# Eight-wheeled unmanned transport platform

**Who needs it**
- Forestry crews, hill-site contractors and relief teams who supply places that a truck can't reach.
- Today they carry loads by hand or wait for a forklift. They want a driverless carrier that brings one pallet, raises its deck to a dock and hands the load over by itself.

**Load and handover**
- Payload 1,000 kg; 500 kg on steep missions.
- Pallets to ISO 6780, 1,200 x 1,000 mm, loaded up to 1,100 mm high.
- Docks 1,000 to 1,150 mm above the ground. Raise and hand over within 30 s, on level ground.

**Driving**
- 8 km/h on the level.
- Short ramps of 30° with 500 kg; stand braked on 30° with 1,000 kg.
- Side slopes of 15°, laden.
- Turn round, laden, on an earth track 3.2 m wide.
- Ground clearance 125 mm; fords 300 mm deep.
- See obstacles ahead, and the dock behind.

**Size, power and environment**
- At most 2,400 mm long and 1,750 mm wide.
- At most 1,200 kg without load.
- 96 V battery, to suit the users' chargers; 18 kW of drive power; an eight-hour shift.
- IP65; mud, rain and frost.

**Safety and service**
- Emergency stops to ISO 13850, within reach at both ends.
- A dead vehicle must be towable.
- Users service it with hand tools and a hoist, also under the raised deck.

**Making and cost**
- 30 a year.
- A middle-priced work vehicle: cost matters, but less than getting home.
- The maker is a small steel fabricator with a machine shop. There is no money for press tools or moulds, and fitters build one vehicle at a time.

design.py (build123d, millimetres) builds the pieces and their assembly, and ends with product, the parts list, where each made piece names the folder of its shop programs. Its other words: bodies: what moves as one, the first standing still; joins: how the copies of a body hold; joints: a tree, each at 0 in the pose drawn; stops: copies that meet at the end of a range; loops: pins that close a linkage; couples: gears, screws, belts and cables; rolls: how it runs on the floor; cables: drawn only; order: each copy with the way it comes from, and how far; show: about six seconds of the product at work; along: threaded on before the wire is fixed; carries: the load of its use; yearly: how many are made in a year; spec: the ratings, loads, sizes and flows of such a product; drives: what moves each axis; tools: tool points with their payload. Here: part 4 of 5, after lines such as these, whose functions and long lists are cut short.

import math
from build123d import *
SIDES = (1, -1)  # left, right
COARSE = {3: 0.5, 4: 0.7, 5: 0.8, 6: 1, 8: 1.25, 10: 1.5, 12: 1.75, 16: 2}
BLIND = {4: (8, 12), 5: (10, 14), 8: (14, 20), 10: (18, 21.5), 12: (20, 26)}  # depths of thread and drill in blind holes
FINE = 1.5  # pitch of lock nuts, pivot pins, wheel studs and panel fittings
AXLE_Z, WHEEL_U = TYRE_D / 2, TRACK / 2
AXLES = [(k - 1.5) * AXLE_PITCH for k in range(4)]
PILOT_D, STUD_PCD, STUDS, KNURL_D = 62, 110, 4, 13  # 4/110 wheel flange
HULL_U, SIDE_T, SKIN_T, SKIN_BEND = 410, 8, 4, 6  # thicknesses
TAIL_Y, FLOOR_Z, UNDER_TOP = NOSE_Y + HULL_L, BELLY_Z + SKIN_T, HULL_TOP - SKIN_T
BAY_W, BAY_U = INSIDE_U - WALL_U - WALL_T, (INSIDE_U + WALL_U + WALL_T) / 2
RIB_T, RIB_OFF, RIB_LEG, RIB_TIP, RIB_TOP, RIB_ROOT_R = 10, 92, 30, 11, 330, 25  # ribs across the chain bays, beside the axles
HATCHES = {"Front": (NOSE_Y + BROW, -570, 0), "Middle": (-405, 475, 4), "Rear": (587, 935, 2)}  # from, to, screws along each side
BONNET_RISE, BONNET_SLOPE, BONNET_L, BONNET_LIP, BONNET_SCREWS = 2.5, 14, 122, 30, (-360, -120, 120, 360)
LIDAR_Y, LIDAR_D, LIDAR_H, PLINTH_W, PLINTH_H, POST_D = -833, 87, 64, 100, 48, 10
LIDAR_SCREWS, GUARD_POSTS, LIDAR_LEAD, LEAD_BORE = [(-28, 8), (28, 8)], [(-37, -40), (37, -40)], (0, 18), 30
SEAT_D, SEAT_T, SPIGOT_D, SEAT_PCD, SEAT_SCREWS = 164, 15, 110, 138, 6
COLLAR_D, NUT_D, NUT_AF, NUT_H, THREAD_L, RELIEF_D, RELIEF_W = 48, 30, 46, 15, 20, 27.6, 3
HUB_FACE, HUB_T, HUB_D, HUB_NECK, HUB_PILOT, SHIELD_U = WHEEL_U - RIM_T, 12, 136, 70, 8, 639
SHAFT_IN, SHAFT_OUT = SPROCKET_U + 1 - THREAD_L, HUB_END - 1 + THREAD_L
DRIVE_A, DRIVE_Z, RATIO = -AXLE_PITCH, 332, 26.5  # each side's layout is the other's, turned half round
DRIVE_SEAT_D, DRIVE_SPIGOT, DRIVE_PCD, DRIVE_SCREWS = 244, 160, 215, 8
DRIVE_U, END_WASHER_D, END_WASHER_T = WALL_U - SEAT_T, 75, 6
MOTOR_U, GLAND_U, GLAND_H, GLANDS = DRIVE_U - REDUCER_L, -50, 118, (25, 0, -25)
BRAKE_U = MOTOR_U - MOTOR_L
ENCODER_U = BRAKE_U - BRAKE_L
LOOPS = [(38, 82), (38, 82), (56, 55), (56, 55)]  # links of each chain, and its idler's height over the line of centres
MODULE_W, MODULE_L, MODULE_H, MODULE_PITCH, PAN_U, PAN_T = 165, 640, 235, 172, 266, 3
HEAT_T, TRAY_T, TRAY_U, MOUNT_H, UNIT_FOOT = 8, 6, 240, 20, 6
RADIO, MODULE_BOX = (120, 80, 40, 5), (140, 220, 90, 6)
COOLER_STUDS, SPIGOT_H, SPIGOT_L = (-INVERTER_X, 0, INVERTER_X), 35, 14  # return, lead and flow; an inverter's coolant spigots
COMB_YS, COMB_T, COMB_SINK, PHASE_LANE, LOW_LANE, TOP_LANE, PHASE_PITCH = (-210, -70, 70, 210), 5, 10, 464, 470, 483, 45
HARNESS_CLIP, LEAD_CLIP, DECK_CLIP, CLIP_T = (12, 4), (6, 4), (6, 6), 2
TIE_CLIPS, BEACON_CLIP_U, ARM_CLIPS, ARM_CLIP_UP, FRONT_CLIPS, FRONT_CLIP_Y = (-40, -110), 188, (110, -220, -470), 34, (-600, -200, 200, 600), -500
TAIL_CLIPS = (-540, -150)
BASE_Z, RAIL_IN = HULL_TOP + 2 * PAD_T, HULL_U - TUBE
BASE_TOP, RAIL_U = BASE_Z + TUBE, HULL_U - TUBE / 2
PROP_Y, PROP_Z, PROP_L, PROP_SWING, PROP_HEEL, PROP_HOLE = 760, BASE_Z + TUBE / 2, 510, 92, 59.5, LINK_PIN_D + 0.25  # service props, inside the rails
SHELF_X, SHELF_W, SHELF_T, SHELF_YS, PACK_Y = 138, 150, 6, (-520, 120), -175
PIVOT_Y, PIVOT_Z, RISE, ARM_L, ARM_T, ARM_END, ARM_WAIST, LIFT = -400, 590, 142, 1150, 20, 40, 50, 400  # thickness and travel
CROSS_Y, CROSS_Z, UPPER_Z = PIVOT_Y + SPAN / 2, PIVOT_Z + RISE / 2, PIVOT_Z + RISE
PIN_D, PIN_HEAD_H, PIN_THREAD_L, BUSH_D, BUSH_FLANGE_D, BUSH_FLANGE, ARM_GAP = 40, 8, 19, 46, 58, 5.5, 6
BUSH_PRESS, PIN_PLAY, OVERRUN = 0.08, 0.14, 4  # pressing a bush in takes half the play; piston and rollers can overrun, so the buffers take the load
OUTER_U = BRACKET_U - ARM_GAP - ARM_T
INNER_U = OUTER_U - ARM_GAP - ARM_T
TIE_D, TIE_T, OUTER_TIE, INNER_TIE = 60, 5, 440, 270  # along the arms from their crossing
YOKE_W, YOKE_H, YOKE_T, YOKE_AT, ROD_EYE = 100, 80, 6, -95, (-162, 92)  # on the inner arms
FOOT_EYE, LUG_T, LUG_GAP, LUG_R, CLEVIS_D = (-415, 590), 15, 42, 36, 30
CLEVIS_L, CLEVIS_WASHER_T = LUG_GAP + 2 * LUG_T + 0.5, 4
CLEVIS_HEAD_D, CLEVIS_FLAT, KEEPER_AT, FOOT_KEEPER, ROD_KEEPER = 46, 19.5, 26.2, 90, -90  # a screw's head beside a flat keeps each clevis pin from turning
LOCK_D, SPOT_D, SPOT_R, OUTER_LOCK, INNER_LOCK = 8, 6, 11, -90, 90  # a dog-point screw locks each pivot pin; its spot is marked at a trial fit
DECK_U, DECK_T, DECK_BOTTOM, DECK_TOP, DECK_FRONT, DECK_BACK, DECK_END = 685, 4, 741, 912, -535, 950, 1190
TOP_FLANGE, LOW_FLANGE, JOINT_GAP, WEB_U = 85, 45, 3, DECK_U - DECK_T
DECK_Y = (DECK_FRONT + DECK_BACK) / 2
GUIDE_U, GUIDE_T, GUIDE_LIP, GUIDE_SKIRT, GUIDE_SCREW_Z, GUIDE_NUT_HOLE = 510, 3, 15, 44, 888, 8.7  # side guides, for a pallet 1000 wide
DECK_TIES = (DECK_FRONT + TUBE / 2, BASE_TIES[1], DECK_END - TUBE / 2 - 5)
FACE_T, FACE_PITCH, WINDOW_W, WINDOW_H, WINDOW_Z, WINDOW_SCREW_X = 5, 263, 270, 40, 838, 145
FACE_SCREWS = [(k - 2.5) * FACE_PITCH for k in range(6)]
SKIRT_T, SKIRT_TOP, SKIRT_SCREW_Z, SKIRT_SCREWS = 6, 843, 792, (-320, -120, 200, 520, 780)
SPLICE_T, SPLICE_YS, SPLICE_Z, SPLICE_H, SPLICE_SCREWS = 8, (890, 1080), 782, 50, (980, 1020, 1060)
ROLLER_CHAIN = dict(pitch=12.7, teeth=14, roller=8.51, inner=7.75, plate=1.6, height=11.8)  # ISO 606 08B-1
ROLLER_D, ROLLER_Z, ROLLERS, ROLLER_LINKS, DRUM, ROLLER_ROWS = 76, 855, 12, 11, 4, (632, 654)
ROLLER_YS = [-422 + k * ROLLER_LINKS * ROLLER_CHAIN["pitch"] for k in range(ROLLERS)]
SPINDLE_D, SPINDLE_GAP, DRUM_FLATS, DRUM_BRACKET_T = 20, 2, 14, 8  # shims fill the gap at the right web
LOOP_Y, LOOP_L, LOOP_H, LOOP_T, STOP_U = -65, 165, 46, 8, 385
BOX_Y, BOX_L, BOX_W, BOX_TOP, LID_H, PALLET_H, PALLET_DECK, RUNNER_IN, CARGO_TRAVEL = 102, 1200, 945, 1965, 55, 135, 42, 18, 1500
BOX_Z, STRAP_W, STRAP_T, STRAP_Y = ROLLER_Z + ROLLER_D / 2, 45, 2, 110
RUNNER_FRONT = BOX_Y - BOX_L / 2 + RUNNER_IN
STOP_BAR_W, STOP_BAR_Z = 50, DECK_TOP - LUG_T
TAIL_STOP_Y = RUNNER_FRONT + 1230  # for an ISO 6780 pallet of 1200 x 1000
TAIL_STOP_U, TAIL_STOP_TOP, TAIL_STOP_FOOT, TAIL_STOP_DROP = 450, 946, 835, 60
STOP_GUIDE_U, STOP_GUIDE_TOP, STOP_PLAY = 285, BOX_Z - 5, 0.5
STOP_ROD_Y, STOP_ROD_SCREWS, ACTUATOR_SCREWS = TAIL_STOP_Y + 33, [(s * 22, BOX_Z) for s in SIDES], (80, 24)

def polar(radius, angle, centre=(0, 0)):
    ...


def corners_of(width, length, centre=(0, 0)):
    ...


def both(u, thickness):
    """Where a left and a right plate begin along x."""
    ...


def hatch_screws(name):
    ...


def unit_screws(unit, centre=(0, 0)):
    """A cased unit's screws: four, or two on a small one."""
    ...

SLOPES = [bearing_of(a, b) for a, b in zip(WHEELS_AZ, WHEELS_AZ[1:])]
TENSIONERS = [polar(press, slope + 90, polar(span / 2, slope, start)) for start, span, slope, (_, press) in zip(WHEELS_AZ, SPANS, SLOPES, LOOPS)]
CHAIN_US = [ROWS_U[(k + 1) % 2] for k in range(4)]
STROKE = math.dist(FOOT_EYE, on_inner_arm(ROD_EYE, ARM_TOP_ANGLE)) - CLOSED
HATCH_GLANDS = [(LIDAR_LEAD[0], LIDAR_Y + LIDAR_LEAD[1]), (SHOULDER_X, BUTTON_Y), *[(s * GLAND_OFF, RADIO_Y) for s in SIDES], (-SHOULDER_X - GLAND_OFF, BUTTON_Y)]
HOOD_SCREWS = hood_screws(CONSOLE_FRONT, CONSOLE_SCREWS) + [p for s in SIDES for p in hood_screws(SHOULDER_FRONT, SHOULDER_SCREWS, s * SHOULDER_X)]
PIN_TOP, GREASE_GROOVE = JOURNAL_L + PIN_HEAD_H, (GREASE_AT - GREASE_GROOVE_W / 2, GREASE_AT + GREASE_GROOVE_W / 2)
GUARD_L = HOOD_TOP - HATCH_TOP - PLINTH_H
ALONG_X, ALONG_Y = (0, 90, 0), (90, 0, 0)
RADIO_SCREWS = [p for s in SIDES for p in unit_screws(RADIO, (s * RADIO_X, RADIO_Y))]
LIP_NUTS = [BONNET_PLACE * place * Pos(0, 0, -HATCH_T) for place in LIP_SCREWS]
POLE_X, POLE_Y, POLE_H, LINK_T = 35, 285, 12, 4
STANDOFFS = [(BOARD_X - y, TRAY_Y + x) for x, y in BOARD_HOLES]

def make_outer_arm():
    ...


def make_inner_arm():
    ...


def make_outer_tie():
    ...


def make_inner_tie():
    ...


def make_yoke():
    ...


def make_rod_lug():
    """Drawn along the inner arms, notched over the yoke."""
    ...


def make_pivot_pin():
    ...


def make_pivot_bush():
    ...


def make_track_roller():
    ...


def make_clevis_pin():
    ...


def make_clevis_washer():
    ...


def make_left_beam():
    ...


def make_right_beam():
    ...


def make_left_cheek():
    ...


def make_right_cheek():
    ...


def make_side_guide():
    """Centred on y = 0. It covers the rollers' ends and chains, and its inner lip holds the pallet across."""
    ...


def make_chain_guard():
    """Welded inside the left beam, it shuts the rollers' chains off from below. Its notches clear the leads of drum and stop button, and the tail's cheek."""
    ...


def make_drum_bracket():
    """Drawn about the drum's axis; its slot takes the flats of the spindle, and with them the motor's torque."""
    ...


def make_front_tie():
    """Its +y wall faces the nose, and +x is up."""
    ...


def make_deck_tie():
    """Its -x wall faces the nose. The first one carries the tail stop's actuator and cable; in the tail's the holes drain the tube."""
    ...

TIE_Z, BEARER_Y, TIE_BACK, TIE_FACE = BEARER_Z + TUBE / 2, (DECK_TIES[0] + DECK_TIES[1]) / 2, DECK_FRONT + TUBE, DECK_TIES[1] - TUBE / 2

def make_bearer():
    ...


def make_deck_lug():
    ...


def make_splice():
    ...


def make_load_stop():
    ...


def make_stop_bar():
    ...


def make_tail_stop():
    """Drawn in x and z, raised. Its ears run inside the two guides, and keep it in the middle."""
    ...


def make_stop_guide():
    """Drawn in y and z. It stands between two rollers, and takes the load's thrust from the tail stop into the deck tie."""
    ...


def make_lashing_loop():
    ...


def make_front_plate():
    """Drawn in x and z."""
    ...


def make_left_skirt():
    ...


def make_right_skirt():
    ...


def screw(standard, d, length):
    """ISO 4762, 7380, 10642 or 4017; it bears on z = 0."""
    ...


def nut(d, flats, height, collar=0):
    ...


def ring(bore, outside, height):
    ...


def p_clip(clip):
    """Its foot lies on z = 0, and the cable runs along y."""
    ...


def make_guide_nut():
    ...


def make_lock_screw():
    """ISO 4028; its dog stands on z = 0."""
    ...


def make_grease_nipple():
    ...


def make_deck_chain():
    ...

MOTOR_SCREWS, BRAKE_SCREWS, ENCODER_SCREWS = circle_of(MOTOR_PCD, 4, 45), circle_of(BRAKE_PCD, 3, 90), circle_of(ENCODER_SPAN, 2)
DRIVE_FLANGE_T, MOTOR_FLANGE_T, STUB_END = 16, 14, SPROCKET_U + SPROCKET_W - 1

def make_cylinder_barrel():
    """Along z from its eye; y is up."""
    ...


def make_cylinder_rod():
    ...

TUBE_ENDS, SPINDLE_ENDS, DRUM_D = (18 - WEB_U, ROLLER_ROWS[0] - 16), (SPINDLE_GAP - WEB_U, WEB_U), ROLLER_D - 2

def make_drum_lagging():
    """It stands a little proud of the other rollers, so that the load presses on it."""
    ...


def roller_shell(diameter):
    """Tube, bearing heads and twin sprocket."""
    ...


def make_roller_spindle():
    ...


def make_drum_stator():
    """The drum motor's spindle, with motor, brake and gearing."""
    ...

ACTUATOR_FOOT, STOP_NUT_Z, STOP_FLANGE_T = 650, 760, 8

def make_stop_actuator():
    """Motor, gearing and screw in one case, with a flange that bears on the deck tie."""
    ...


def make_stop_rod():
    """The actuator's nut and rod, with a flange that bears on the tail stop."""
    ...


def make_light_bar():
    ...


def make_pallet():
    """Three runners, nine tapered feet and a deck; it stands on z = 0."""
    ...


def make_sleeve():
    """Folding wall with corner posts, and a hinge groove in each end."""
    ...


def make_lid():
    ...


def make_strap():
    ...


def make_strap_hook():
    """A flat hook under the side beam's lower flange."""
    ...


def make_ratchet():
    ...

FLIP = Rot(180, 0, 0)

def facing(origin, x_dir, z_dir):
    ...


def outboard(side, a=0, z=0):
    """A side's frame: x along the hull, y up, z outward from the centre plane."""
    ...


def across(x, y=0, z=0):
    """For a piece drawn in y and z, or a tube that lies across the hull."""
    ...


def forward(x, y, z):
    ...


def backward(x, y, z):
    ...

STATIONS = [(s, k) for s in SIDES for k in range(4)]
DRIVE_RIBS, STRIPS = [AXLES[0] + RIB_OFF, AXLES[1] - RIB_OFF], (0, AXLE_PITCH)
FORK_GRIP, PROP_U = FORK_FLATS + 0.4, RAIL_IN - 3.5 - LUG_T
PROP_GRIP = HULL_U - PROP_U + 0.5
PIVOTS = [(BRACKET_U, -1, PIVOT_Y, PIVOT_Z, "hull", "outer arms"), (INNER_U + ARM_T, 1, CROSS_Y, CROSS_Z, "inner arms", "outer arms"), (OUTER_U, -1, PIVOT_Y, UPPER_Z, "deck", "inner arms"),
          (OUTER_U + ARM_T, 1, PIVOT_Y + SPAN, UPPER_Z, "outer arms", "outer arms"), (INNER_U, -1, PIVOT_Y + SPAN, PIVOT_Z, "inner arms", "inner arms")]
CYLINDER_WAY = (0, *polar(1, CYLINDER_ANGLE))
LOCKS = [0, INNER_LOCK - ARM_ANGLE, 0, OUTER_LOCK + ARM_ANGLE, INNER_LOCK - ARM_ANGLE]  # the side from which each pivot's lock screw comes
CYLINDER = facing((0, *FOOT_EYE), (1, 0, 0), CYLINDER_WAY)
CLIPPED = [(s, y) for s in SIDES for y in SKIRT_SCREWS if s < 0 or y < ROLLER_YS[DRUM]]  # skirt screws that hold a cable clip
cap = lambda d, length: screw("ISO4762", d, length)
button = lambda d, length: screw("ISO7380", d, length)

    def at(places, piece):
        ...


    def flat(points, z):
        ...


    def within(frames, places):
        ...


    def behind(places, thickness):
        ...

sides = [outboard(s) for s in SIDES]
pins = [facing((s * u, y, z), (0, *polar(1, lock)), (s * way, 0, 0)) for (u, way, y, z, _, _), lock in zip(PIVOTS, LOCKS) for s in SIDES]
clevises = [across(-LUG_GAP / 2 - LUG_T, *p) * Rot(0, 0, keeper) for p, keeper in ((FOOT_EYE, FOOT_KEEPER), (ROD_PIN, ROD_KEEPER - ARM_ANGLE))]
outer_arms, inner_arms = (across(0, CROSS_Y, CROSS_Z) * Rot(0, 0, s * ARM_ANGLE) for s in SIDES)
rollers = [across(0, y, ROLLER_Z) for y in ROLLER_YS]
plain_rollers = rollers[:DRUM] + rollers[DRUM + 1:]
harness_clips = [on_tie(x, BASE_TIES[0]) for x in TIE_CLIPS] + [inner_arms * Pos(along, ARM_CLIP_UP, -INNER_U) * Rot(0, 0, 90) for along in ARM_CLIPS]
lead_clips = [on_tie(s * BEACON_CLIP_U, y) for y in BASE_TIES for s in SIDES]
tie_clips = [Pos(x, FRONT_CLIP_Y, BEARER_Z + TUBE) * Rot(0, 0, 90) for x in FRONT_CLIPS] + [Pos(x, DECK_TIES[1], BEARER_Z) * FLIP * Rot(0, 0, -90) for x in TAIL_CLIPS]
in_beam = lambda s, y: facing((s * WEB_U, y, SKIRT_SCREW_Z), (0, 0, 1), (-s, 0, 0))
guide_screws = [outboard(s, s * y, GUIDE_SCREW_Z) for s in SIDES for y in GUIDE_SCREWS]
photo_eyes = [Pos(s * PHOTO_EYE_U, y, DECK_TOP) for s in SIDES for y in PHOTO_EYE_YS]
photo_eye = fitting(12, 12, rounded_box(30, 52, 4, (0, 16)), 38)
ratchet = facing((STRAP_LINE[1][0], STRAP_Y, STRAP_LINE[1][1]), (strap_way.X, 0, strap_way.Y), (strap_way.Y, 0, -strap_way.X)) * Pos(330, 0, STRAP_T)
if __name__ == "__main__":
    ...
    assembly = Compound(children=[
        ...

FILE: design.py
        *at(flat([p for s in SIDES for p in unit_screws(MODULE_BOX, (s * SHELF_X, PACK_Y))], BASE_Z + UNIT_FOOT), cap(6, 12)),  # Shelf screw
        *at([outer_arms * Pos(0, 0, x) for x in both(OUTER_U, ARM_T)], make_outer_arm()),  # Outer arm
        outer_arms * Pos(OUTER_TIE, 0) * make_outer_tie(),  # Outer tie-1
        *at([inner_arms * Pos(0, 0, x) for x in both(INNER_U, ARM_T)], make_inner_arm()),  # Inner arm
        inner_arms * Pos(INNER_TIE, 0) * make_inner_tie(),  # Inner tie-1
        inner_arms * Pos(YOKE_AT, 0) * make_yoke(),  # Yoke-1
        *at([inner_arms * Pos(0, 0, x) for x in both(LUG_GAP / 2, LUG_T)], make_rod_lug()),  # Rod lug
        *at(pins, make_pivot_pin()),  # Pivot pin
        *at(within(pins, [Pos(0, 0, PIN_TOP)]), make_grease_nipple()),  # Grease nipple
        *at(within(pins, [Pos(SPOT_R, 0, -ARM_T / 2) * Rot(*ALONG_X)]), make_lock_screw()),  # Lock screw
        *at(within(pins, [Pos(0, 0, ARM_GAP)]), make_pivot_bush()),  # Pivot bush
        *at(within(pins[6:], [Pos(0, 0, ARM_GAP)]), make_track_roller()),  # Track roller
        CYLINDER * make_cylinder_barrel(),  # Cylinder barrel-1
        CYLINDER * make_cylinder_rod(),  # Cylinder rod-1
        *at(clevises, make_clevis_pin()),  # Clevis pin
        *at(within(clevises, [Pos(0, 0, CLEVIS_L)]), make_clevis_washer()),  # Clevis washer
        *at(within(clevises, [Pos(0, 0, CLEVIS_L + CLEVIS_WASHER_T)]), cap(12, 20)),  # Clevis screw
        *at(within(clevises, [Pos(KEEPER_AT, 0, 0) * FLIP]), cap(8, 12)),  # Keeper screw
        *at(harness_clips, p_clip(HARNESS_CLIP)),  # Harness clip
        *at(lead_clips, p_clip(LEAD_CLIP)),  # Lead clip
        *at(within(harness_clips + lead_clips, [Pos(0, 0, CLIP_T)]), cap(4, 8)),  # Clip screw

        make_left_beam(),  # Left beam-1
        make_right_beam(),  # Right beam-1
        make_left_cheek(),  # Left cheek-1
        make_right_cheek(),  # Right cheek-1
        facing((0, DECK_TIES[0], TIE_Z), (0, 0, 1), (1, 0, 0)) * make_front_tie(),  # Front tie-1
        *at([across(0, y, TIE_Z) for y in DECK_TIES[1:]], make_deck_tie()),  # Deck tie
        *at([facing((s * RAIL_U, BEARER_Y, TIE_Z), (1, 0, 0), (0, 1, 0)) for s in SIDES], make_bearer()),  # Bearer
        *at([across(x) for x in both(OUTER_U, ARM_T)], make_deck_lug()),  # Deck lug
        *at([across(x) for x in both(WEB_U - SPLICE_T, SPLICE_T)], make_splice()),  # Splice
        *at([outboard(s, s * y, SPLICE_Z) * Pos(0, 0, DECK_U) for s in SIDES for y in SPLICE_SCREWS], button(8, 12)),  # Splice screw
        *at([across(x) for x in both(STOP_U - LUG_T / 2, LUG_T)], make_load_stop()),  # Load stop
        across(0, RUNNER_FRONT - STOP_BAR_W / 2, STOP_BAR_Z + LUG_T / 2) * make_stop_bar(),  # Stop bar-1
        *at([across(x) for x in both(STOP_GUIDE_U, LUG_T)], make_stop_guide()),  # Stop guide
        forward(0, TAIL_STOP_Y + LUG_T, 0) * make_tail_stop(),  # Tail stop-1
        make_stop_actuator(),  # Stop actuator-1
        make_stop_rod(),  # Stop rod-1
        *at([forward(x, TIE_FACE - STOP_FLANGE_T, z) for x, z in corners_of(*ACTUATOR_SCREWS, (0, TIE_Z))], cap(6, 16)),  # Actuator screw
        *at([backward(x, TAIL_STOP_Y + LUG_T + STOP_FLANGE_T, z) for x, z in STOP_ROD_SCREWS], cap(6, 20)),  # Stop screw
        *at([Pos(0, DECK_Y, 0) * Rot(0, 0, turn) for turn in (0, 180)], make_side_guide()),  # Side guide
        *at(within(guide_screws, [Pos(0, 0, WEB_U - GUIDE_T) * FLIP]), make_guide_nut()),  # Guide nut
        *at(within(guide_screws, [Pos(0, 0, DECK_U)]), button(6, 12)),  # Guide screw
        *at([across(x, LOOP_Y, DECK_TOP) for x in both(WEB_U, LOOP_T)], make_lashing_loop()),  # Lashing loop
        forward(0, DECK_FRONT, 0) * make_front_plate(),  # Front plate-1
        *at([forward(x, DECK_FRONT - FACE_T, TIE_Z) for x in FACE_SCREWS], button(6, 12)),  # Face screw
        forward(0, DECK_FRONT, WINDOW_Z) * make_light_bar(),  # Light bar-1
        *at([forward(s * WINDOW_SCREW_X, DECK_FRONT - FACE_T, WINDOW_Z) for s in SIDES], button(5, 12)),  # Light screw
        sides[0] * Pos(0, 0, DECK_U) * make_left_skirt(),  # Left skirt-1
        sides[1] * Pos(0, 0, DECK_U) * make_right_skirt(),  # Right skirt-1
        *at([outboard(s, s * y, SKIRT_SCREW_Z) * Pos(0, 0, DECK_U + SKIRT_T) for s in SIDES for y in SKIRT_SCREWS], screw("ISO10642", 6, 20)),  # Skirt screw
        *at([in_beam(s, y) * Pos(0, 0, CLIP_T * ((s, y) in CLIPPED)) for s in SIDES for y in SKIRT_SCREWS], nut(6, 10, 5.2, 1.8)),  # Skirt nut
        *at(tie_clips + [in_beam(*spot) for spot in CLIPPED], p_clip(DECK_CLIP)),  # Deck clip
        *at(within(tie_clips, [Pos(0, 0, CLIP_T)]), cap(6, 10)),  # Deck clip screw
        *at(photo_eyes[:2], photo_eye),  # Reflector
        *at(photo_eyes[2:], photo_eye),  # Load sensor
        *at(behind(photo_eyes, GUIDE_T), nut(12, 17, 4)),  # Sensor nut
        *at(plain_rollers, roller_shell(ROLLER_D)),  # Roller shell
        *at(plain_rollers, make_roller_spindle()),  # Roller spindle
        rollers[DRUM] * roller_shell(DRUM_D),  # Drum shell-1
        rollers[DRUM] * make_drum_lagging(),  # Drum lagging-1
        rollers[DRUM] * make_drum_stator(),  # Drum stator-1
        *at([rollers[DRUM] * Pos(0, 0, x) for x in both(WEB_U - DRUM_BRACKET_T, DRUM_BRACKET_T)], make_drum_bracket()),  # Drum bracket
        make_chain_guard(),  # Chain guard-1
        *at(within(rollers, [Pos(0, 0, -WEB_U)]), ring(8.1, 14, SPINDLE_GAP)),  # Roller shim
        *at([outboard(s, s * y, ROLLER_Z) * Pos(0, 0, DECK_U) for s in SIDES for y in ROLLER_YS], button(8, 20)),  # Roller screw
        *at([place * Pos(0, 0, ROLLER_ROWS[k % 2]) for k, place in enumerate(rollers[:-1])], make_deck_chain()),  # Deck chain

        Pos(0, BOX_Y, BOX_Z) * make_pallet(),  # Pallet-1
        Pos(0, BOX_Y, BOX_Z + PALLET_H) * make_sleeve(),  # Container wall-1
        Pos(0, BOX_Y, BOX_TOP) * make_lid(),  # Container lid-1
        Pos(0, STRAP_Y, 0) * make_strap(),  # Strap-1
        *at([Pos(0, STRAP_Y, 0) * Rot(0, 0, turn) for turn in (0, 180)], make_strap_hook()),  # Strap hook
        ratchet * make_ratchet(),  # Ratchet-1
    ])


# ---------------------------------------------------------------- pieces
STEEL, SHEET, ALLOY, BAR = "structural steel S355", "steel DC01", "aluminium 5052-H32", "aluminium 6061-T6"
DARK, SLATE, PALE, RIM_GREY, HAZARD, GREEN = "#33373d paint", "#66727f paint", "#dcdce2 paint", "#6c737c paint", "#d9922b paint", "#4d5c43 plastic"


def made(material, finish, *names, **more):
    return {name: {"folder": name.lower().replace(" ", "_"), "material": material, "finish": finish, **more} for name in names}


def bought(what, finish, grams, *threads, **more):
    return {"bought": what, "finish": finish, "grams": grams, **({"threads": list(threads)} if threads else {}), **more}


def thread(male, d, start, end, at=(0, 0), pitch=None):
    return {"male": male, "d": d, "pitch": pitch or COARSE.get(d, FINE), "from": [*at, start], "to": [*at, end]}


def stud(d, reach, pitch=FINE):
    return thread(True, d, 0, -reach, pitch=pitch)


def tapped_through(points, thickness=ARM_T):
    return [thread(False, NUT_D, 0, thickness, p) for p in points]


REDUCER = "two-stage planetary reducer 26.5:1, 1600 N m peak, shaft DIN 5480 W55 x 2 x 26"
MOTOR = "liquid-cooled permanent-magnet synchronous motor 96 V 9 kW 3000 rpm, with winding temperature sensor"
BRAKE = "spring-applied brake 60 N m, 24 V 50 W, with hand release"
ENCODER = "magnetic ring encoder 58 mm, bonded ring, 5 V"
BEARING = "tapered roller bearing 30208, 40 x 80 x 19.75"
IDLER = "idler sprocket 16B-1 z11 on a sealed double-row roller bearing, bore 16, 30 kN static"
RAM = f"single-acting hydraulic cylinder 70/40 x {STROKE + OVERRUN:.0f}, 160 bar, with bushed and greased eyes, breather, stroke sensor and hose-burst valve"
ROLLER = "conveyor roller 76 x 3 with aluminium tube, on sealed bearings, twin sprocket 08B z14"
DRUM_MOTOR = "drum motor 76 mm, 96 V 150 W, 20 N m rated, 40 N m peak, 0.2 m/s, with brake, encoder, twin sprocket 08B z14 and flats of 14 on its spindle"
ACTUATOR = f"electric cylinder 24 V 40 W, 500 N, 25 mm/s, stroke {TAIL_STOP_DROP}, self-locking, with guided rod, limit switches and CAN, IP66"
CONTAINER = "folding sleeve container 1200 x 945 on a pallet, with lid"
LASHING = "ratchet lashing strap 45 mm with flat hooks"
SPINDLE_THREADS = [thread(False, 8, u, u - math.copysign(20, u)) for u in SPINDLE_ENDS]
STANDARD = {"ISO4762 M3x8": ["Board screw"], "ISO4762 M4x8": ["Head screw", "Clip screw"], "ISO4762 M4x10": ["Encoder screw"], "ISO4762 M4x12": ["Converter screw"],
            "ISO4762 M5x12": ["Computer screw", "Post screw"], "ISO4762 M5x14": ["Radio screw"], "ISO4762 M6x10": ["Deck clip screw"], "ISO4762 M6x12": ["Shelf screw"],
            "ISO4762 M6x16": ["Inverter screw", "Actuator screw"], "ISO4762 M6x20": ["Stop screw"], "ISO4762 M6x30": ["Port screw"], "ISO4762 M6x60": ["Scanner screw"], "ISO4762 M8x12": ["Keeper screw"],
            "ISO4762 M8x14": ["Tray screw"], "ISO4762 M8x16": ["Pole screw"], "ISO4762 M8x20": ["Battery screw", "Plate screw"],
            "ISO4762 M8x80": ["Brake screw"], "ISO4762 M10x30": ["Housing screw", "Motor screw"], "ISO4762 M12x20": ["Clevis screw"], "ISO4762 M12x30": ["Reducer screw"], "ISO4762 M16x40": ["Base screw"],
            "ISO4017 M6x20": ["Hatch bolt"], "ISO4017 M16x35": ["End bolt"], "ISO10642 M6x20": ["Skirt screw"],
            "ISO7380 M5x10": ["Hood screw", "Bonnet screw"], "ISO7380 M5x12": ["Light screw"], "ISO7380 M6x12": ["Face screw", "Guide screw"], "ISO7380 M6x20": ["Hatch screw"],
            "ISO7380 M8x12": ["Splice screw"], "ISO7380 M8x20": ["Roller screw"],
            "ISO7040 M6": ["Skirt nut"], "ISO4035 M20x1.5": ["Tension nut"], "ISO7089 M16": ["Base washer", "Prop washer"], "DIN6799 12": ["Idler clip", "Prop clip"], "CLINCH M6": ["Guide nut"],
            "STANDOFF M3x16": ["Standoff"], "ORING 105x3": ["Spigot ring"], "ORING 48x2": ["Hub ring"]}
PIECES = {
    **made(STEEL, DARK, "Belly", "Left side", "Right side", "Left wall", "Right wall", "Top plate", "Axle seat", "Drive seat", "Cross member", "Deck pad", "Tow eye", "Battery tray", "Track", "Sensor head"),
    **made(STEEL, DARK, "Axle rib", "Drive rib", "Tension bridge"),
    **made("rubber EPDM", "black rubber", "Port gasket"),
    **made("foam", "black rubber", "Front gasket", "Middle gasket", "Rear gasket"),  # closed-cell EPDM
    **made(ALLOY, SLATE, "Front hatch", "Middle hatch", "Rear hatch"),
    **made(SHEET, SLATE, "Bonnet", "Bonnet cheek"),
    **made(SHEET, DARK, "Console", "Shoulder hood", "Shoulder cheek"),
    **made(BAR, DARK, "Port cover", "Axle housing"),
    **made(ALLOY, PALE, "Front plate", "Left skirt", "Right skirt"),
    **made(BAR, "anodised aluminium", "Plinth", threads=[thread(False, 6, PLINTH_H, PLINTH_H - 12, p) for p in GUARD_POSTS]),
    **made("stainless steel 303", "stainless steel", "Guard post", threads=[thread(True, 6, -2, -10), thread(False, 5, GUARD_L, GUARD_L - BLIND[5][0])]),
    **made("alloy steel 42CrMo4", "blackened steel", "Axle shaft", threads=[thread(True, NUT_D, SHAFT_IN, SHAFT_IN + THREAD_L - RELIEF_W), thread(True, NUT_D, SHAFT_OUT, SHAFT_OUT - THREAD_L + RELIEF_W)]),
    **made("steel C45", "blackened steel", "Twin sprocket", "End sprocket", "Drive sprocket"),
    **made("steel C45", "zinc steel", "Hub", "Mud shield", "Short fork", "Long fork"),
    **made(STEEL, "zinc steel", "End washer", "Clevis washer", "Tail stop"),
    **made(SHEET, RIM_GREY, "Inner rim", "Outer rim"),
    **made("acetal (POM)", "white plastic", "Cable comb", "Wear strip"),
    **made("copper", "tin", "Battery link"),
    **made(ALLOY, "aluminium", "Heat plate", "Electronics tray"),
    **made("FR4", "green plastic", "Controller board"),
    **made(STEEL, PALE, "Base foot", "Base rail", "Base beam", "Middle tie", "Base tie", "Rest post", "Prop", "Shelf", "Foot lug"),
    **made(STEEL, PALE, "Left beam", "Right beam", "Left cheek", "Right cheek", "Front tie", "Deck tie", "Bearer", "Splice", "Load stop", "Lashing loop", "Head cap"),
    **made(STEEL, PALE, "Stop bar", "Stop guide", "Side guide", "Drum bracket", "Chain guard"),
    **made(STEEL, PALE, "Pivot bracket", threads=tapped_through([(PIVOT_Y, PIVOT_Z)])),
    **made(STEEL, PALE, "Deck lug", threads=tapped_through([(PIVOT_Y, UPPER_Z)])),
    **made(STEEL, HAZARD, "Outer arm", threads=tapped_through([(ARM_L / 2, 0)])),
    **made(STEEL, HAZARD, "Inner arm", threads=tapped_through([(0, 0), (ARM_L / 2, 0)])),
    **made(STEEL, DARK, "Outer tie", "Inner tie", "Yoke", "Rod lug"),
    **made("alloy steel 42CrMo4", "zinc steel", "Pivot pin", threads=[thread(True, NUT_D, -RELIEF_W, -PIN_THREAD_L)]),
    **made("alloy steel 42CrMo4", "zinc steel", "Clevis pin", "Track roller", "Seal sleeve"),
    **made("phosphor bronze", "bronze", "Pivot bush"),
    **{name: {"bought": size} for size, names in STANDARD.items() for name in names},
    "Lamp": bought("LED work lamp 24 V 10 W, IP67, hollow stud M20", "#b9b6a8 plastic", 260, stud(20, 18)),
    "Camera": bought("Ethernet camera 12 V 3 W, IP67, hollow stud M20", "#b9b9b2 paint", 220, stud(20, 18)),
    "Sonar": bought("ultrasonic sensor M30, 24 V, IP67", "dark grey plastic", 110, stud(30, 36)),
    "Vent": bought("membrane vent M32 x 1.5 with O-ring", "dark grey plastic", 25, stud(32, 10)),
    "Drain plug": bought("plug M16 x 1.5 with O-ring", "zinc steel", 22, stud(16, 5)),
    "Charging socket": bought("charging socket 96 V 60 A with cap, IP67, M32", "black plastic", 180, stud(32, 20)),
    "Feed connector": bought("right-angle power, CAN and stop-loop connector 96 V 40 A, IP67, M32", "black plastic", 140, stud(32, 13)),
    "Stop button": bought("emergency stop button 22 mm, two NC contacts 24 V 6 A, IP67", "red plastic", 70, stud(22, 14)),
    "Key switch": bought("key switch 22 mm, 24 V 6 A, IP67", "black plastic", 60, stud(22, 14)),
    "Isolator": bought("lockable battery isolator 120 V 400 A, IP67, neck M32", "red plastic", 450, thread(True, 32, -SKIN_T, 14)),
    "Release handle": bought("latching pull handle for two Bowden cables, with switch, IP67, hollow stud M20", "black plastic", 350, stud(20, 18)),
    "Cooler": bought("coolant unit 24 V 90 W, 80 W/K: radiator, two guarded fans, pump 8 L/min, header tank and thermostat, IP67, hollow studs M20", "dark grey paint", 8500,
                     *[thread(True, 20, 0, -18, (x, 0)) for x in COOLER_STUDS]),
    **{name: bought(f"panel lock nut M{size} x 1.5", "zinc steel", grams, thread(False, size, 0, height, pitch=FINE))
       for name, size, height, grams in (("Sensor nut", 12, 4, 4), ("Gland nut", 16, 5, 8), ("Lamp nut", 20, 6, 11), ("Panel nut", 22, 6, 12), ("Sonar nut", 30, 6, 20), ("Socket nut", 32, 7, 30))},
    "Rivet nut": bought("closed-end rivet nut M6 with sealed spacer head 13 x 3.5", "zinc steel", 7, thread(False, 6, -5, -14.5)),
    "Blind nut": bought("blind self-clinching nut M5", "stainless steel", 4, thread(False, 5, 1.4, -6.2)),
    "Shim": bought("shim DIN 988 40 x 50 x 1", "steel", 5),
    "Idler inner": bought(IDLER, "steel", 170),
    "Idler outer": bought(IDLER, "blackened steel", 780),
    "Idler pin": bought(f"hardened clevis pin 16 x {FORK_GRIP:g} with groove", "zinc steel", 90),
    "Prop pin": bought(f"hardened clevis pin 16 x {PROP_GRIP:g} with groove", "zinc steel", 125),
    "Grease nipple": bought("grease nipple DIN 71412 A M6", "zinc steel", 3, stud(6, 5.5, 1)),
    "Lock screw": bought("dog-point set screw ISO 4028 M8 x 20", "blackened steel", 6, thread(True, LOCK_D, 5.5, 20)),
    "Roller shim": bought("shims DIN 988 8 x 14, stacked to suit", "steel", 2),
    "Link boot": bought("insulating cap for a battery link, 1000 V", "#e8701a rubber", 25, material="silicone"),
    "Lug boot": bought("insulating boot for a battery pole and lug, 1000 V", "#e8701a rubber", 18, material="silicone"),
    **{name: bought(f"rubber-lined P-clip DIN 3016, {bore} mm, for M{size}", "zinc steel", 8) for name, (bore, size) in (("Harness clip", HARNESS_CLIP), ("Lead clip", LEAD_CLIP), ("Deck clip", DECK_CLIP))},
    "Cable lug": bought("tubular cable lug 70 mm2 M8", "tin", 45, material="copper"),
    "Shaft seal": bought("radial shaft seal DIN 3760 AS 60 x 80 x 8", "black rubber", 25, material="rubber NBR"),
    "Bearing cup": bought(BEARING, "steel", 140),
    "Bearing cone": bought(BEARING, "steel", 280),
    "Axle nut": bought("all-metal lock nut M30 x 1.5, thin", "zinc steel", 125, thread(False, NUT_D, 0, NUT_H)),
    "Wheel stud": bought("knurled wheel stud M12 x 1.5 x 38, 10.9", "zinc steel", 44, thread(True, 12, HUB_T, 38, pitch=FINE)),
    "Wheel nut": bought("wheel nut M12 x 1.5", "zinc steel", 24, thread(False, 12, 0, 16, pitch=FINE)),
    "Valve": bought("snap-in tyre valve TR412", "black rubber", 8, material="rubber EPDM"),

    "Tyre": bought("tubeless all-terrain tyre 18.5 x 9.5-8, 8-ply, 750 kg at 10 km/h", "#2e2f31 rubber", 8000, material="rubber NR"),
    "Reducer case": bought(REDUCER, "#54708c paint", 19000, *[thread(False, 10, MOTOR_U, MOTOR_U + 20, p) for p in MOTOR_SCREWS]),
    "Reducer output": bought(REDUCER, "steel", 8500, thread(False, 16, STUB_END, STUB_END - 36)),
    "Reducer input": bought(REDUCER, "steel", 750),
    "Motor stator": bought(MOTOR, "aluminium", 19000, *[thread(False, 8, BRAKE_U, BRAKE_U + 18, p) for p in BRAKE_SCREWS]),
    "Motor rotor": bought(MOTOR, "steel", 10000),
    "Brake body": bought(BRAKE, "zinc steel", 7200, *[thread(False, 4, ENCODER_U, ENCODER_U + 10, p) for p in ENCODER_SCREWS]),
    "Brake disc": bought(BRAKE, "dark grey plastic", 600),
    "Encoder body": bought(ENCODER, "black plastic", 160),
    "Encoder ring": bought(ENCODER, "steel", 70),
    **{f"{name} chain": bought(f"O-ring roller chain 16B-1, {links} links", "blackened steel", round(links * 68.6)) for name, (links, _) in zip(("First", "Second", "Third", "Fourth"), LOOPS)},
    "Battery module": bought("LiFePO4 battery module 32 V 180 Ah with fuse, protection, thermistors and heater", "#2f5f9e plastic", 48000,
                             *[thread(False, 8, MODULE_H + POLE_H, MODULE_H + POLE_H - 14, (s * POLE_X, POLE_Y)) for s in SIDES]),
    "Power box": bought("power distribution unit 96 V: main fuse 400 A, branch fuses, precharge, main contactor with 24 V coil, charge and auxiliary relays, 24 V 120 W standby supply, "
                        "battery manager, insulation monitor, stop loop led through", "#d0641e plastic", 5200),
    "Inverter": bought("liquid-cooled motor inverter 96 V, 120 A rated, 300 A peak, CAN, encoder and enable inputs", "aluminium", 3600),
    "Rubber mount": bought("rubber mount 25 x 20, M8 male and female", "black rubber", 28, thread(True, 8, 0, -10), thread(False, 8, MOUNT_H, MOUNT_H - 10)),
    "Computer": bought("fanless perception computer 12 V 60 W with inertial unit", "black paint", 1900),
    "Control converter": bought("DC/DC converter 96 V to 24 V 300 W, fused", "aluminium", 550),
    "Computer converter": bought("DC/DC converter 96 V to 12 V 200 W, fused", "aluminium", 520),
    "Radio": bought("mesh radio and satellite receiver 12 V 10 W, IP67", "dark grey paint", 420),
    "Network switch": bought("Ethernet switch 12 V 5 W with power to its ports, IP67", "dark grey paint", 380),
    "Laser scanner": bought("spinning 32-beam laser scanner 12 V 16 W, IP68", "#20242a plastic", 480, *[thread(False, 6, 0, 12, p) for p in LIDAR_SCREWS]),
    "Antenna": bought("satellite and radio saucer antenna, hollow stud M20", "white plastic", 380, stud(20, 14)),
    "Gland": bought("cable gland M16 x 1.5 for cable of 4.5 to 10, IP68", "black plastic", 8, stud(16, 10)),
    "Head grommet": bought("cable grommet 24 x 16 for a panel of 6", "black rubber", 5, material="rubber EPDM"),
    "Screw seal": bought("bonded sealing washer M6", "black rubber", 0.4, material="rubber NBR"),
    "Tube plug": bought("ribbed plug for 50 x 50 x 4 tube", "light grey plastic", 14, material="LDPE"),
    "Beacon": bought("warning lamp and sounder 24 V 3 W, IP67, stud M12", "#e2cdbd plastic", 120, stud(12, 8)),
    "Power pack": bought("hydraulic power pack 96 V 1.2 kW, 3 L/min at 160 bar, tank 1.5 L, with relief and holding valves and hand pump, IP65", "dark grey paint", 13300),
    "Module controller": bought("lift and roller controller 96 V 40 A, CAN, with fused 96 V and 24 V outputs and stop loop led through, IP67", "dark grey paint", 2600),
    "Cylinder barrel": bought(RAM, "black paint", 7800),
    "Cylinder rod": bought(RAM, "chrome", 4400),
    "Buffer": bought("polyurethane buffer 40 x 50, 90 Shore A, 8 kN, with M8 stud", "black rubber", 85, thread(True, 8, 0, -10)),
    "Light bar": bought("status light bar and hub for sensors and stop loop, 24 V 8 W, IP67", "#3a3638 plastic", 340, *[thread(False, 5, 0, -12, (s * WINDOW_SCREW_X, 0)) for s in SIDES]),
    "Load sensor": bought("retro-reflective photoelectric sensor 24 V, IP67, hollow stud M12", "#9aa58a plastic", 60, stud(12, 12)),
    "Reflector": bought("prism reflector in a holder, stud M12", "#9aa58a plastic", 45, stud(12, 12)),
    "Roller shell": bought(ROLLER, "anodised aluminium", 3400),
    "Roller spindle": bought(ROLLER, "steel", 3400, *SPINDLE_THREADS),
    "Drum shell": bought(DRUM_MOTOR, "zinc steel", 5600),
    "Drum lagging": bought(DRUM_MOTOR, "black rubber", 500, material="rubber NBR"),
    "Drum stator": bought(DRUM_MOTOR, "steel", 8200, *SPINDLE_THREADS),
    "Stop actuator": bought(ACTUATOR, "aluminium", 1400),
    "Stop rod": bought(ACTUATOR, "stainless steel", 450),
    "Deck chain": bought(f"roller chain 08B-1, {2 * ROLLER_LINKS + ROLLER_CHAIN['teeth']} links", "blackened steel", 320),
    "Pallet": bought(CONTAINER, "#3c4638 plastic", 17000, material="HDPE"),
    "Container wall": bought(CONTAINER, GREEN, 16000, material="PP", prop=True),
    "Container lid": bought(CONTAINER, "#44584a plastic", 7000, material="HDPE", prop=True),
    "Strap": bought(LASHING, "#2c5a48 fabric", 300, material="fabric"),
    "Strap hook": bought(LASHING, "#2c5a48 paint", 130),
    "Ratchet": bought(LASHING, "zinc steel", 900),
}


# ---------------------------------------------------------------- bodies, joins and joints
def one(name, index=0):
    return f"{name}-{index + 1}"


def some(name, count, group=0):
    """The copies of a piece that belong to one group of so many."""
    return [one(name, group * count + k) for k in range(count)]


def pairs(kind, first, others):
    return [[other, first, kind] for other in others]


SIDE_NAMES = ("left", "right")
WHEELS = [f"{SIDE_NAMES[s < 0]} wheel {k + 1 if s > 0 else 4 - k}" for s, k in STATIONS]
SPROCKETS = [one("Twin sprocket", 2 * (s < 0) + k - 1) if k in (1, 2) else one("End sprocket", 2 * (s < 0) + k // 3) for s, k in STATIONS]
SHELLS = some("Roller shell", DRUM) + ["Drum shell-1"] + some("Roller shell", ROLLERS - 1)[DRUM:]
SPINDLES = some("Roller spindle", DRUM) + ["Drum stator-1"] + some("Roller spindle", ROLLERS - 1)[DRUM:]
TURNING = [[shell, "Drum lagging-1"] if k == DRUM else [shell] for k, shell in enumerate(SHELLS)]
ROLLER_NAMES = [f"roller {k + 1}" for k in range(ROLLERS)]
IDLER_NAMES = [f"{side} idler {k + 1}" for side in SIDE_NAMES for k in range(4)]
FORKS = [one("Long fork" if k >= 2 else "Short fork", 2 * (s < 0) + k % 2) for s, k in STATIONS]
SCREWED_CLIPS = len(FRONT_CLIPS + TAIL_CLIPS)
CHAINS = [f"{name} chain" for name in ("First", "Second", "Third", "Fourth")]
RIVET_NUTS, BLIND_NUTS = some("Rivet nut", sum(len(hatch_screws(name)) for name in HATCHES)), some("Blind nut", len(HOOD_SCREWS + RADIO_SCREWS + LIP_NUTS))
CARGO = ["Pallet-1", "Container wall-1", "Container lid-1"]
STRAP = ["Strap-1", "Strap hook-1", "Strap hook-2", "Ratchet-1"]


def pivot_parts(body):
    return [copy for k, (*_, pin, bush) in enumerate(PIVOTS) for name, owner in (("Pivot pin", pin), ("Grease nipple", pin), ("Lock screw", pin), ("Pivot bush", bush))
            if owner == body for copy in some(name, 2, k)]


BODIES = {
    "hull": ["Belly-1"],
    **{wheel: [SPROCKETS[i], *[one(name, i) for name in ("Axle shaft", "Shim", "Seal sleeve", "Hub", "Hub ring", "Mud shield", "Inner rim", "Outer rim", "Valve", "Tyre")],
               *[copy for name, count in (("Bearing cone", 2), ("Axle nut", 2), ("Wheel stud", STUDS), ("Wheel nut", STUDS)) for copy in some(name, count, i)]] for i, wheel in enumerate(WHEELS)},
    **{f"{side} drive": [one(name, i) for name in ("Reducer output", "Drive sprocket", "End washer", "End bolt")] for i, side in enumerate(SIDE_NAMES)},
    **{f"{side} rotor": [one(name, i) for name in ("Motor rotor", "Reducer input", "Brake disc", "Encoder ring")] for i, side in enumerate(SIDE_NAMES)},
    **{name: [one("Idler outer", i)] for i, name in enumerate(IDLER_NAMES)},
    **{f"{side} prop": [one("Prop", i)] for i, side in enumerate(SIDE_NAMES)},
    "outer arms": [*some("Outer arm", 2), "Outer tie-1", *some("Track roller", 2), *pivot_parts("outer arms")],
    "inner arms": [*some("Inner arm", 2), "Inner tie-1", "Yoke-1", *some("Rod lug", 2), *some("Track roller", 2, 1), *pivot_parts("inner arms"), "Clevis pin-2", "Clevis washer-2", "Clevis screw-2", "Keeper screw-2",
                   *[one(name, len(TIE_CLIPS) + k) for name in ("Harness clip", "Clip screw") for k in range(len(ARM_CLIPS))]],
    "barrel": ["Cylinder barrel-1"],
    "rod": ["Cylinder rod-1"],
    "deck": [*[one(name) for name in ("Left beam", "Right beam", "Left cheek", "Right cheek", "Front tie", "Front plate", "Light bar", "Left skirt", "Right skirt", "Stop bar", "Stop actuator", "Chain guard")],
             *some("Track", 2, 1), *pivot_parts("deck"), *SPINDLES, *some("Stop button", 3)[1:], *some("Panel nut", 3)[1:],
             *[copy for name, count in (("Deck tie", 2), ("Bearer", 2), ("Deck lug", 2), ("Splice", 2), ("Splice screw", 6), ("Load stop", 2), ("Lashing loop", 2), ("Face screw", 6),
                                        ("Light screw", 2), ("Skirt screw", 10), ("Skirt nut", 10), ("Load sensor", 2), ("Reflector", 2), ("Sensor nut", 4), ("Deck clip screw", SCREWED_CLIPS),
                                        ("Stop guide", 2), ("Actuator screw", 4), ("Side guide", 2), ("Guide nut", 12), ("Guide screw", 12), ("Drum bracket", 2), ("Roller shim", ROLLERS),
                                        ("Deck clip", SCREWED_CLIPS + len(CLIPPED)), ("Roller screw", 2 * ROLLERS), ("Deck chain", ROLLERS - 1)) for copy in some(name, count)]],
    "tail stop": ["Tail stop-1", "Stop rod-1", *some("Stop screw", 2)],
    **dict(zip(ROLLER_NAMES, TURNING)),
    "cargo": CARGO + STRAP,
}

# Steel is MIG welded, the rims gas-tight round their well; the hoods and the sensor head are TIG welded
JOINS = [*pairs("weld", "Belly-1", ["Left side-1", "Right side-1", "Left wall-1", "Right wall-1", "Top plate-1", *some("Tow eye", 4), *some("Cross member", 4)]),
         *pairs("rests", "Belly-1", some("Wear strip", 4)),
         *pairs("weld", "Top plate-1", ["Left side-1", "Right side-1", "Left wall-1", "Right wall-1", *some("Deck pad", 4)]),
         *pairs("weld", "Base beam-1", [*some("Base rail", 2), *some("Foot lug", 2), *some("Pivot bracket", 2), *some("Shelf", 2), *some("Base foot", 2)]),
         *pairs("weld", "Middle tie-1", some("Shelf", 2)), *pairs("weld", "Base tie-1", some("Track", 2)),
         *pairs("weld", "Yoke-1", some("Rod lug", 2)),
         *pairs("weld", "Front tie-1", [*some("Bearer", 2), *some("Deck lug", 2), *some("Load stop", 2)]), *pairs("weld", "Deck tie-1", some("Bearer", 2) + some("Stop guide", 2)),
         *pairs("weld", "Stop bar-1", some("Load stop", 2)), *pairs("weld", "Chain guard-1", ["Left beam-1", "Deck tie-1"]),
         *pairs("weld", "Deck tie-2", ["Left cheek-1", "Right cheek-1"]), *pairs("weld", "Sensor head-1", some("Head cap", 2)), *pairs("weld", "Bonnet-1", some("Bonnet cheek", 2)),
         *pairs("press", "Electronics tray-1", some("Standoff", len(STANDOFFS))), *pairs("press", "Front hatch-1", BLIND_NUTS),
         *pairs("crimp", "Top plate-1", RIVET_NUTS)]  # they are upset under the sheet by a rivet tool
for i, side in enumerate(("Left", "Right")):
    in_bay = some("Axle rib", 4, i) + some("Drive rib", 2, i) + some("Tension bridge", 4, i)
    JOINS += [*pairs("weld", f"{side} side-1", some("Axle seat", 4, i) + in_bay), *pairs("weld", f"{side} wall-1", [one("Drive seat", i), *some("Cross member", 6), *in_bay]),
              *pairs("weld", one("Shoulder hood", i), some("Shoulder cheek", 2, i)),
              *pairs("weld", one("Base rail", i), ["Middle tie-1", "Base tie-1", one("Pivot bracket", i), *[one(name, i + k) for name in ("Base foot", "Rest post") for k in (0, 2)]]),
              *pairs("press", one("Base rail", i), [one("Tube plug", i + k) for k in (0, 2)]),
              [one("Track", i), one("Base foot", i + 2), "weld"], [one("Track", i + 2), one("Bearer", i), "weld"],
              *pairs("weld", one("Outer arm", i), ["Outer tie-1"]), *pairs("weld", one("Inner arm", i), ["Inner tie-1", "Yoke-1"]),
              *pairs("press", one("Outer arm", i), [one("Pivot bush", i), one("Pivot bush", i + 2)]), [one("Pivot bush", i + 4), one("Inner arm", i), "press"],
              *[[one("Pivot bush", i + k + 6), one("Track roller", i + k), "press"] for k in (0, 2)],
              *pairs("weld", f"{side} beam-1", ["Front tie-1", "Deck tie-1", one("Splice", i), one("Lashing loop", i), one("Drum bracket", i)]),
              *pairs("press", one("Side guide", i), some("Guide nut", 6, i)), [one("Link boot", i), one("Battery link", i), "press"], [one("Lug boot", i), ("Pole screw-5", "Pole screw-2")[i], "press"],
              [one("Encoder ring", i), one("Motor rotor", i), "glue"]]
for i in range(len(STATIONS)):
    JOINS += [*pairs("press", one("Axle housing", i), some("Bearing cup", 2, i) + some("Shaft seal", 2, i)), *pairs("press", one("Axle shaft", i), some("Bearing cone", 2, i)),
              *pairs("press", one("Hub", i), [one("Mud shield", i), *some("Wheel stud", STUDS, i)]), [one("Inner rim", i), one("Outer rim", i), "weld"],
              *pairs("press", one("Outer rim", i), [one("Valve", i), one("Tyre", i)]), [one("Tyre", i), one("Inner rim", i), "press"]]  # air seats the beads, and the valve snaps in


def hinge(name, on, y, z, x=0, **more):
    return {"name": name, "type": "hinge", "on": on, "moves": name, "at": [x, y, z], "axis": [1, 0, 0], **more}


RAISED, UNBARRED = {"after": {"lift": STROKE}}, {"after": {"tail stop": TAIL_STOP_DROP}}
JOINTS = [*[hinge(f"{side} {part}", "hull", s * DRIVE_A, DRIVE_Z, s * u) for s, side in zip(SIDES, SIDE_NAMES) for part, u in (("drive", DRIVE_U), ("rotor", 0))],
          *[hinge(wheel, "hull", s * AXLES[k], AXLE_Z, s * WHEEL_U) for wheel, (s, k) in zip(WHEELS, STATIONS)],
          *[hinge(name, "hull", s * TENSIONERS[k][0], TENSIONERS[k][1], s * CHAIN_US[k]) for name, (s, k) in zip(IDLER_NAMES, STATIONS)],
          hinge("barrel", "hull", *FOOT_EYE),
          {"name": "lift", "type": "slide", "on": "barrel", "moves": "rod", "at": [0, *FOOT_EYE], "axis": CYLINDER_WAY, "range": [0, STROKE]},
          hinge("outer arms", "hull", PIVOT_Y, PIVOT_Z), hinge("inner arms", "outer arms", CROSS_Y, CROSS_Z), hinge("deck", "inner arms", PIVOT_Y, UPPER_Z),
          *[hinge(f"{side} prop", "hull", PROP_Y, PROP_Z, s * (PROP_U + LUG_T / 2), range=[-PROP_SWING, 0], holds_by="hand", **RAISED) for s, side in zip(SIDES, SIDE_NAMES)],
          # The rollers carry the load off over the tail, at any height, once the tail stop has sunk
          {"name": "tail stop", "type": "slide", "on": "deck", "moves": "tail stop", "at": [0, STOP_ROD_Y, STOP_NUT_Z], "axis": [0, 0, -1], "range": [0, TAIL_STOP_DROP]},
          *[hinge(name, "deck", y, ROLLER_Z, **UNBARRED) for name, y in zip(ROLLER_NAMES, ROLLER_YS)],
          {"name": "cargo", "type": "slide", "on": "deck", "moves": "cargo", "at": [0, BOX_Y, BOX_Z], "axis": [0, 1, 0], "range": [0, CARGO_TRAVEL], "comes_out": True, **UNBARRED}]

COUPLES = []
for i, side in enumerate(SIDE_NAMES):
    train = list(zip(WHEELS, SPROCKETS))[4 * i:4 * i + 4]
    train.insert(1, (f"{side} drive", one("Drive sprocket", i)))
    COUPLES.append({"follows": f"{side} rotor", "drive": f"{side} drive", "ratio": RATIO, "between": [one("Reducer input", i), one("Reducer output", i)], "unit": True})
    for k, chain in enumerate(CHAINS):
        follower, driver = (train[0], train[1]) if k == 0 else (train[k + 1], train[k])
        COUPLES.append({"follows": follower[0], "drive": driver[0], "between": [follower[1], driver[1]], "belt": one(chain, i)})
        COUPLES.append({"follows": IDLER_NAMES[4 * i + k], "drive": driver[0], "between": [one("Idler outer", 4 * i + k), driver[1]], "belt": one(chain, i), "crossed": True})  # it meshes from outside the loop
for k in range(ROLLERS - 1):
    follower, driver = (k, k + 1) if k < DRUM else (k + 1, k)
    COUPLES.append({"follows": ROLLER_NAMES[follower], "drive": ROLLER_NAMES[driver], "between": [SHELLS[follower], SHELLS[driver]], "belt": one("Deck chain", k)})
COUPLES.append({"follows": "cargo", "drive": ROLLER_NAMES[DRUM], "between": ["Pallet-1", "Drum lagging-1"], "friction": True})


# ---------------------------------------------------------------- order of assembly
X, Y, Z = Vector(1, 0, 0), Vector(0, 1, 0), Vector(0, 0, 1)


def put(copies, *moves):
    """One step; the moves lead from the place outward."""
    copies = [copies] if isinstance(copies, str) else list(copies)
    if len(moves) > 1:
        return {"put": copies, "path": [list(move) for move in moves]}
    return {"put": copies, **({"from": list(moves[0].normalized()), "travel": moves[0].length} if moves else {})}


def group(name, steps, *moves):
    return [{"group": name, "steps": steps}, put(f"@{name}", *moves)]


def sided(name, count=1, travel=60, first=0):
    """The left copies from the left, then the right ones from the right."""
    return [put(some(name, count, first + i), X * s * travel) for i, s in enumerate(SIDES)]


def hull_steps():
    """Each drive seat is bored and tapped on its chain wall, while a spindle still reaches it."""
    steps = [put("Belly-1")]
    for i, (s, side) in enumerate(zip(SIDES, ("Left", "Right"))):
        wall = [put(f"{side} wall-1"), put(one("Drive seat", i), X * -s * 30), put(some("Axle rib", 4, i) + some("Drive rib", 2, i) + some("Tension bridge", 4, i), X * s * 60)]
        steps += group(f"wall {i + 1}", wall, X * s * 150)
    steps += [put(some("Cross member", 6), Z * 400), put("Left side-1", X * 50), put("Right side-1", X * -50), put("Top plate-1", Z * 50), put(some("Deck pad", 4), Z * 50),
              *sided("Axle seat", 4), put(some("Tow eye", 2), Y * -50), put(some("Tow eye", 2, 1), Y * 50), put(RIVET_NUTS, Z * 30)]
    return steps + [put(one("Wear strip", 2 * i + k), Z * (RIB_TOP + 5 - FLOOR_Z), Y * s * (AXLES[2] - 20 - a), Z * 90, X * -s * 100, Z * 150) for i, s in enumerate(SIDES) for k, a in enumerate(STRIPS)]


def axle_steps(i):
    out = X * STATIONS[i][0]
    bearing = lambda k: [one("Bearing cup", 2 * i + k), one("Bearing cone", 2 * i + k)]
    unit = [put(one("Axle housing", i)), put(bearing(1), out * 60), put(one("Axle shaft", i), out * -320), put(one("Shim", i), out * -140), put(bearing(0), out * -140), put(one("Shaft seal", 2 * i), out * -120),
            put(one("Shaft seal", 2 * i + 1), out * 90), put(one("Seal sleeve", i), out * -120), put(one("Spigot ring", i), out * -130)]
    hub = [put(one("Hub", i)), put(some("Wheel stud", STUDS, i), out * -90), put(one("Mud shield", i), out * -40), put(one("Hub ring", i), out * -20)]
    return [*group(f"axle {i + 1}", unit, out * 150), put(some("Housing screw", SEAT_SCREWS, i), out * 300), *group(f"hub {i + 1}", hub, out * 100), put(one("Axle nut", 2 * i + 1), out * 40),
            put(SPROCKETS[i], out * -115, Z * 400), put(one("Axle nut", 2 * i), out * -50, Z * 400)]


def drive_steps(i):
    s = SIDES[i]
    out, middle = X * s, Y * s * 250
    reducer = [put([one(name, i) for name in ("Reducer case", "Reducer output", "Reducer input")]), put(one("Drive sprocket", i), out * 80), put(one("End washer", i), out * 30), put(one("End bolt", i), out * 50)]
    motor = [put([one("Motor stator", i), one("Motor rotor", i)]), put([one("Brake body", i), one("Brake disc", i)], out * -110), put(some("Brake screw", 3, i), out * -120),
             put([one("Encoder body", i), one("Encoder ring", i)], out * -40), put(some("Encoder screw", 2, i), out * -50)]
    steps = [*group(f"reducer {i + 1}", reducer, out * -135, middle, Z * 350), put(some("Reducer screw", DRIVE_SCREWS, i), out * -200, middle, Z * 350),
             *group(f"motor {i + 1}", motor, out * -58, middle, Z * 350), put(some("Motor screw", 4, i), out * -330, middle, Z * 350)]
    return steps + [{"put": [one(chain, i)], "in_place": "threaded"} for chain in CHAINS]


def tensioner_steps(i):
    """The fork is built up with its idler and nuts, lowered into the bay, and slid into the bridge's slot."""
    s, k = STATIONS[i]
    run, rise = polar(1, SLOPES[k])
    along, up, head = Vector(0, s * run, rise), Vector(0, -s * rise, run), X * s * (-1) ** k
    unit = [put(FORKS[i]), put([one("Idler inner", i), one("Idler outer", i)], up * -90), put(one("Idler pin", i), head * 70), put(one("Idler clip", i), along * -40 * (-1) ** k),
            put(one("Tension nut", 2 * i), up * 110), put(one("Tension nut", 2 * i + 1), up * 80)]
    slide, aside = along * (60 if k == 1 else -60), X * s * (BAY_U - 6 - CHAIN_US[k])
    onward = [[Y * s * -65], [Y * s * 65], [Y * s * -25], [Z * 20, Y * s * -115]][k]
    return group(f"tensioner {i + 1}", unit, slide, aside, *onward, Z * 350)


def electric_steps():
    down = lambda copies: put(copies, Z * 400)
    heat = [put("Heat plate-1"), down(["Power box-1", *some("Inverter", 2)]), down(some("Inverter screw", 12))]
    tray = [put("Electronics tray-1"), put(some("Standoff", len(STANDOFFS)), Z * -30), down(["Computer-1", "Control converter-1", "Computer converter-1", "Controller board-1"]),
            down(some("Computer screw", 4) + some("Converter screw", 4) + some("Board screw", len(STANDOFFS)))]
    return [put([*some("Lamp", 2), *some("Sonar", 2), "Camera-1"], Y * -50), put([*some("Lamp", 2, 1), *some("Sonar", 2, 1), "Camera-2", "Charging socket-1"], Y * 60),
            *[put(one("Lamp nut", 2 * k + i), Y * j * 20, Z * 48, X * s * -80, Y * j * 180, Z * 200) for k, j in enumerate((1, -1)) for i, s in enumerate(SIDES)],
            put(["Lamp nut-5", *some("Sonar nut", 2)], Y * 120, Z * 200), put(["Lamp nut-6", "Socket nut-1", *some("Sonar nut", 2, 1)], Y * -200, Z * 200),
            put("Isolator-1", Z * -60, Y * -130, Z * 200), put(["Cooler-1", "Release handle-1"], Z * 40), put("Socket nut-3", Z * 70), put(some("Lamp nut", 10)[6:], Z * -30, Y * -130, Z * 200),
            *sided("Vent"), put(some("Drain plug", 3), Z * -30), put("Feed connector-1", Z * 40), put("Socket nut-2", Z * -20, Y * 120, Z * 200),
            *sided("Port gasket"), *sided("Port cover"), *sided("Screw seal", 4), *sided("Port screw", 4), *group("heat plate", heat, Z * 400), down(some("Plate screw", 4)), down(some("Rubber mount", 4)),
            *group("tray", tray, Z * 300), down(some("Tray screw", 4)), down("Battery tray-1"), down(some("Battery module", 3)), down(some("Battery screw", 12)),
            down(some("Battery link", 2) + some("Cable lug", 2)), down(some("Pole screw", 6)), down(some("Link boot", 2) + some("Lug boot", 2)), down(some("Cable comb", len(COMB_YS)))]


def hatch_steps():
    head = [put("Sensor head-1"), put("Head cap-1", Y * -30), put("Head cap-2", Y * 30), put("Console-1", Z * -30), put(some("Head screw", 4), Z * -140), put("Head grommet-1", Z * -140)]
    lip, glands = Vector(0, -30, 30), len(HATCH_GLANDS)
    front = [put("Front hatch-1"), put(BLIND_NUTS[:-len(LIP_NUTS)], Z * -20), put(BLIND_NUTS[-len(LIP_NUTS):], -lip), put(some("Gland", glands), Z * 20), put(some("Gland nut", glands), Z * -20),
             put(["Radio-1", "Network switch-1", "Plinth-1"], Z * 40), put("Laser scanner-1", Z * 40), put(some("Radio screw", 4) + some("Guard post", 2), Z * 120),
             put(some("Screw seal", 2, 4), Z * -20), put(some("Scanner screw", 2), Z * -80), *group("console", head, Z * 150), put(some("Post screw", 2), Z * 130)]
    for i, (switch, its_nut) in enumerate((("Key switch-1", "Panel nut-4"), ("Stop button-1", "Panel nut-1"))):
        front += group(f"shoulder {i + 1}", [put(one("Shoulder hood", i)), *sided("Shoulder cheek", first=2 * i), put(switch, Z * 60), put(its_nut, Z * -140)], Z * 260)
    front.append(put(some("Hood screw", len(HOOD_SCREWS)), Z * 260))
    return [put([f"{name} gasket-1" for name in HATCHES], Z * 60), *group("front hatch", front, Z * 100), put(["Middle hatch-1", "Rear hatch-1"], Z * 60),
            put(some("Hatch screw", len(hatch_screws("Front"))) + some("Hatch bolt", len(hatch_screws("Middle") + hatch_screws("Rear"))), Z * 280), put("Antenna-1", Z * 40),
            *group("bonnet", [put("Bonnet-1"), *sided("Bonnet cheek")], Z * 12, Y * -200), put(some("Bonnet screw", len(BONNET_SCREWS)), lip)]


def pin_steps(i, way_in, *onward):
    """A pivot pin, its nipple, and its lock screw."""
    return [put(one("Pivot pin", i), *way_in), put(one("Grease nipple", i), *way_in), put(one("Lock screw", i), Vector(0, *polar(70, LOCKS[i // 2])), *onward)]


def lift_steps():
    """The foot lugs are welded to the bare beam and bored in line; then the brackets follow and are tapped, and only then the rails."""
    base = [*group("cylinder foot", [put("Base beam-1"), put(some("Foot lug", 2), Z * 150)]), put(some("Pivot bracket", 2), Z * 150), *sided("Base rail"), put(["Middle tie-1", "Base tie-1"], Z * 80),
            put(some("Base foot", 4) + some("Shelf", 2), Z * -40), put(some("Track", 2) + some("Rest post", 4), Z * 150),
            put(some("Tube plug", 2), Y * -30), put(some("Tube plug", 2, 1), Y * 30), put(some("Beacon", 2) + some("Buffer", 4), Z * 40),
            put(some("Prop washer", 2), Z * 100), put(some("Prop", 2), Z * 100), *sided("Prop pin", travel=100), put(some("Prop clip", 2), Y * -40, Z * 120)]
    on_tie, clips = len(TIE_CLIPS), some("Harness clip", len(TIE_CLIPS + ARM_CLIPS))
    screws = some("Clip screw", len(clips) + 4)
    inner = [put("Yoke-1"), put(some("Rod lug", 2), Vector(0, -100, 100)), put("Inner arm-1", X * 40), put("Inner tie-1", X * -40), put("Inner arm-2", X * -40), *sided("Pivot bush", first=4),
             put(clips[on_tie:], X * 40), put(screws[on_tie:len(clips)], X * 40)]
    outer = [put("Outer tie-1"), *sided("Outer arm"), *sided("Pivot bush"), *[put(one("Pivot bush", i + 2), X * -s * 40, Z * 100) for i, s in enumerate(SIDES)]]
    steps = [*group("base", base, Z * 300), put(some("Base washer", 8), Z * 200), put(some("Base screw", 8), Z * 200), put(["Power pack-1", "Module controller-1"], Z * 200), put(some("Shelf screw", 8), Z * 250),
             put(clips[:on_tie] + some("Lead clip", 4), Z * 40), put(screws[:on_tie] + screws[len(clips):], Z * 40), *group("inner arms", inner, Z * 350)]
    for i, s in enumerate(SIDES):
        steps += [*group(f"lower roller {i + 1}", [put(one("Track roller", i + 2)), put(one("Pivot bush", i + 8), X * s * 40)], X * -s * 40, Z * 250), *pin_steps(i + 8, (X * -s * 60, Z * 250), Z * 200)]
    steps += group("outer arms", outer, Z * 350)
    for i, s in enumerate(SIDES):
        steps += [*pin_steps(i, (X * -s * 85, Z * 250), Z * 250), *pin_steps(i + 2, (X * s * 150,), Z * 200)]
    return steps + [put(["Cylinder barrel-1", "Cylinder rod-1"], Z * 250), put(some("Clevis pin", 2), X * -90, Z * 250), put(some("Keeper screw", 2), X * -30, Z * 250),
                    put(some("Clevis washer", 2), X * 10, Z * 250), put(some("Clevis screw", 2), X * 30, Z * 250)]
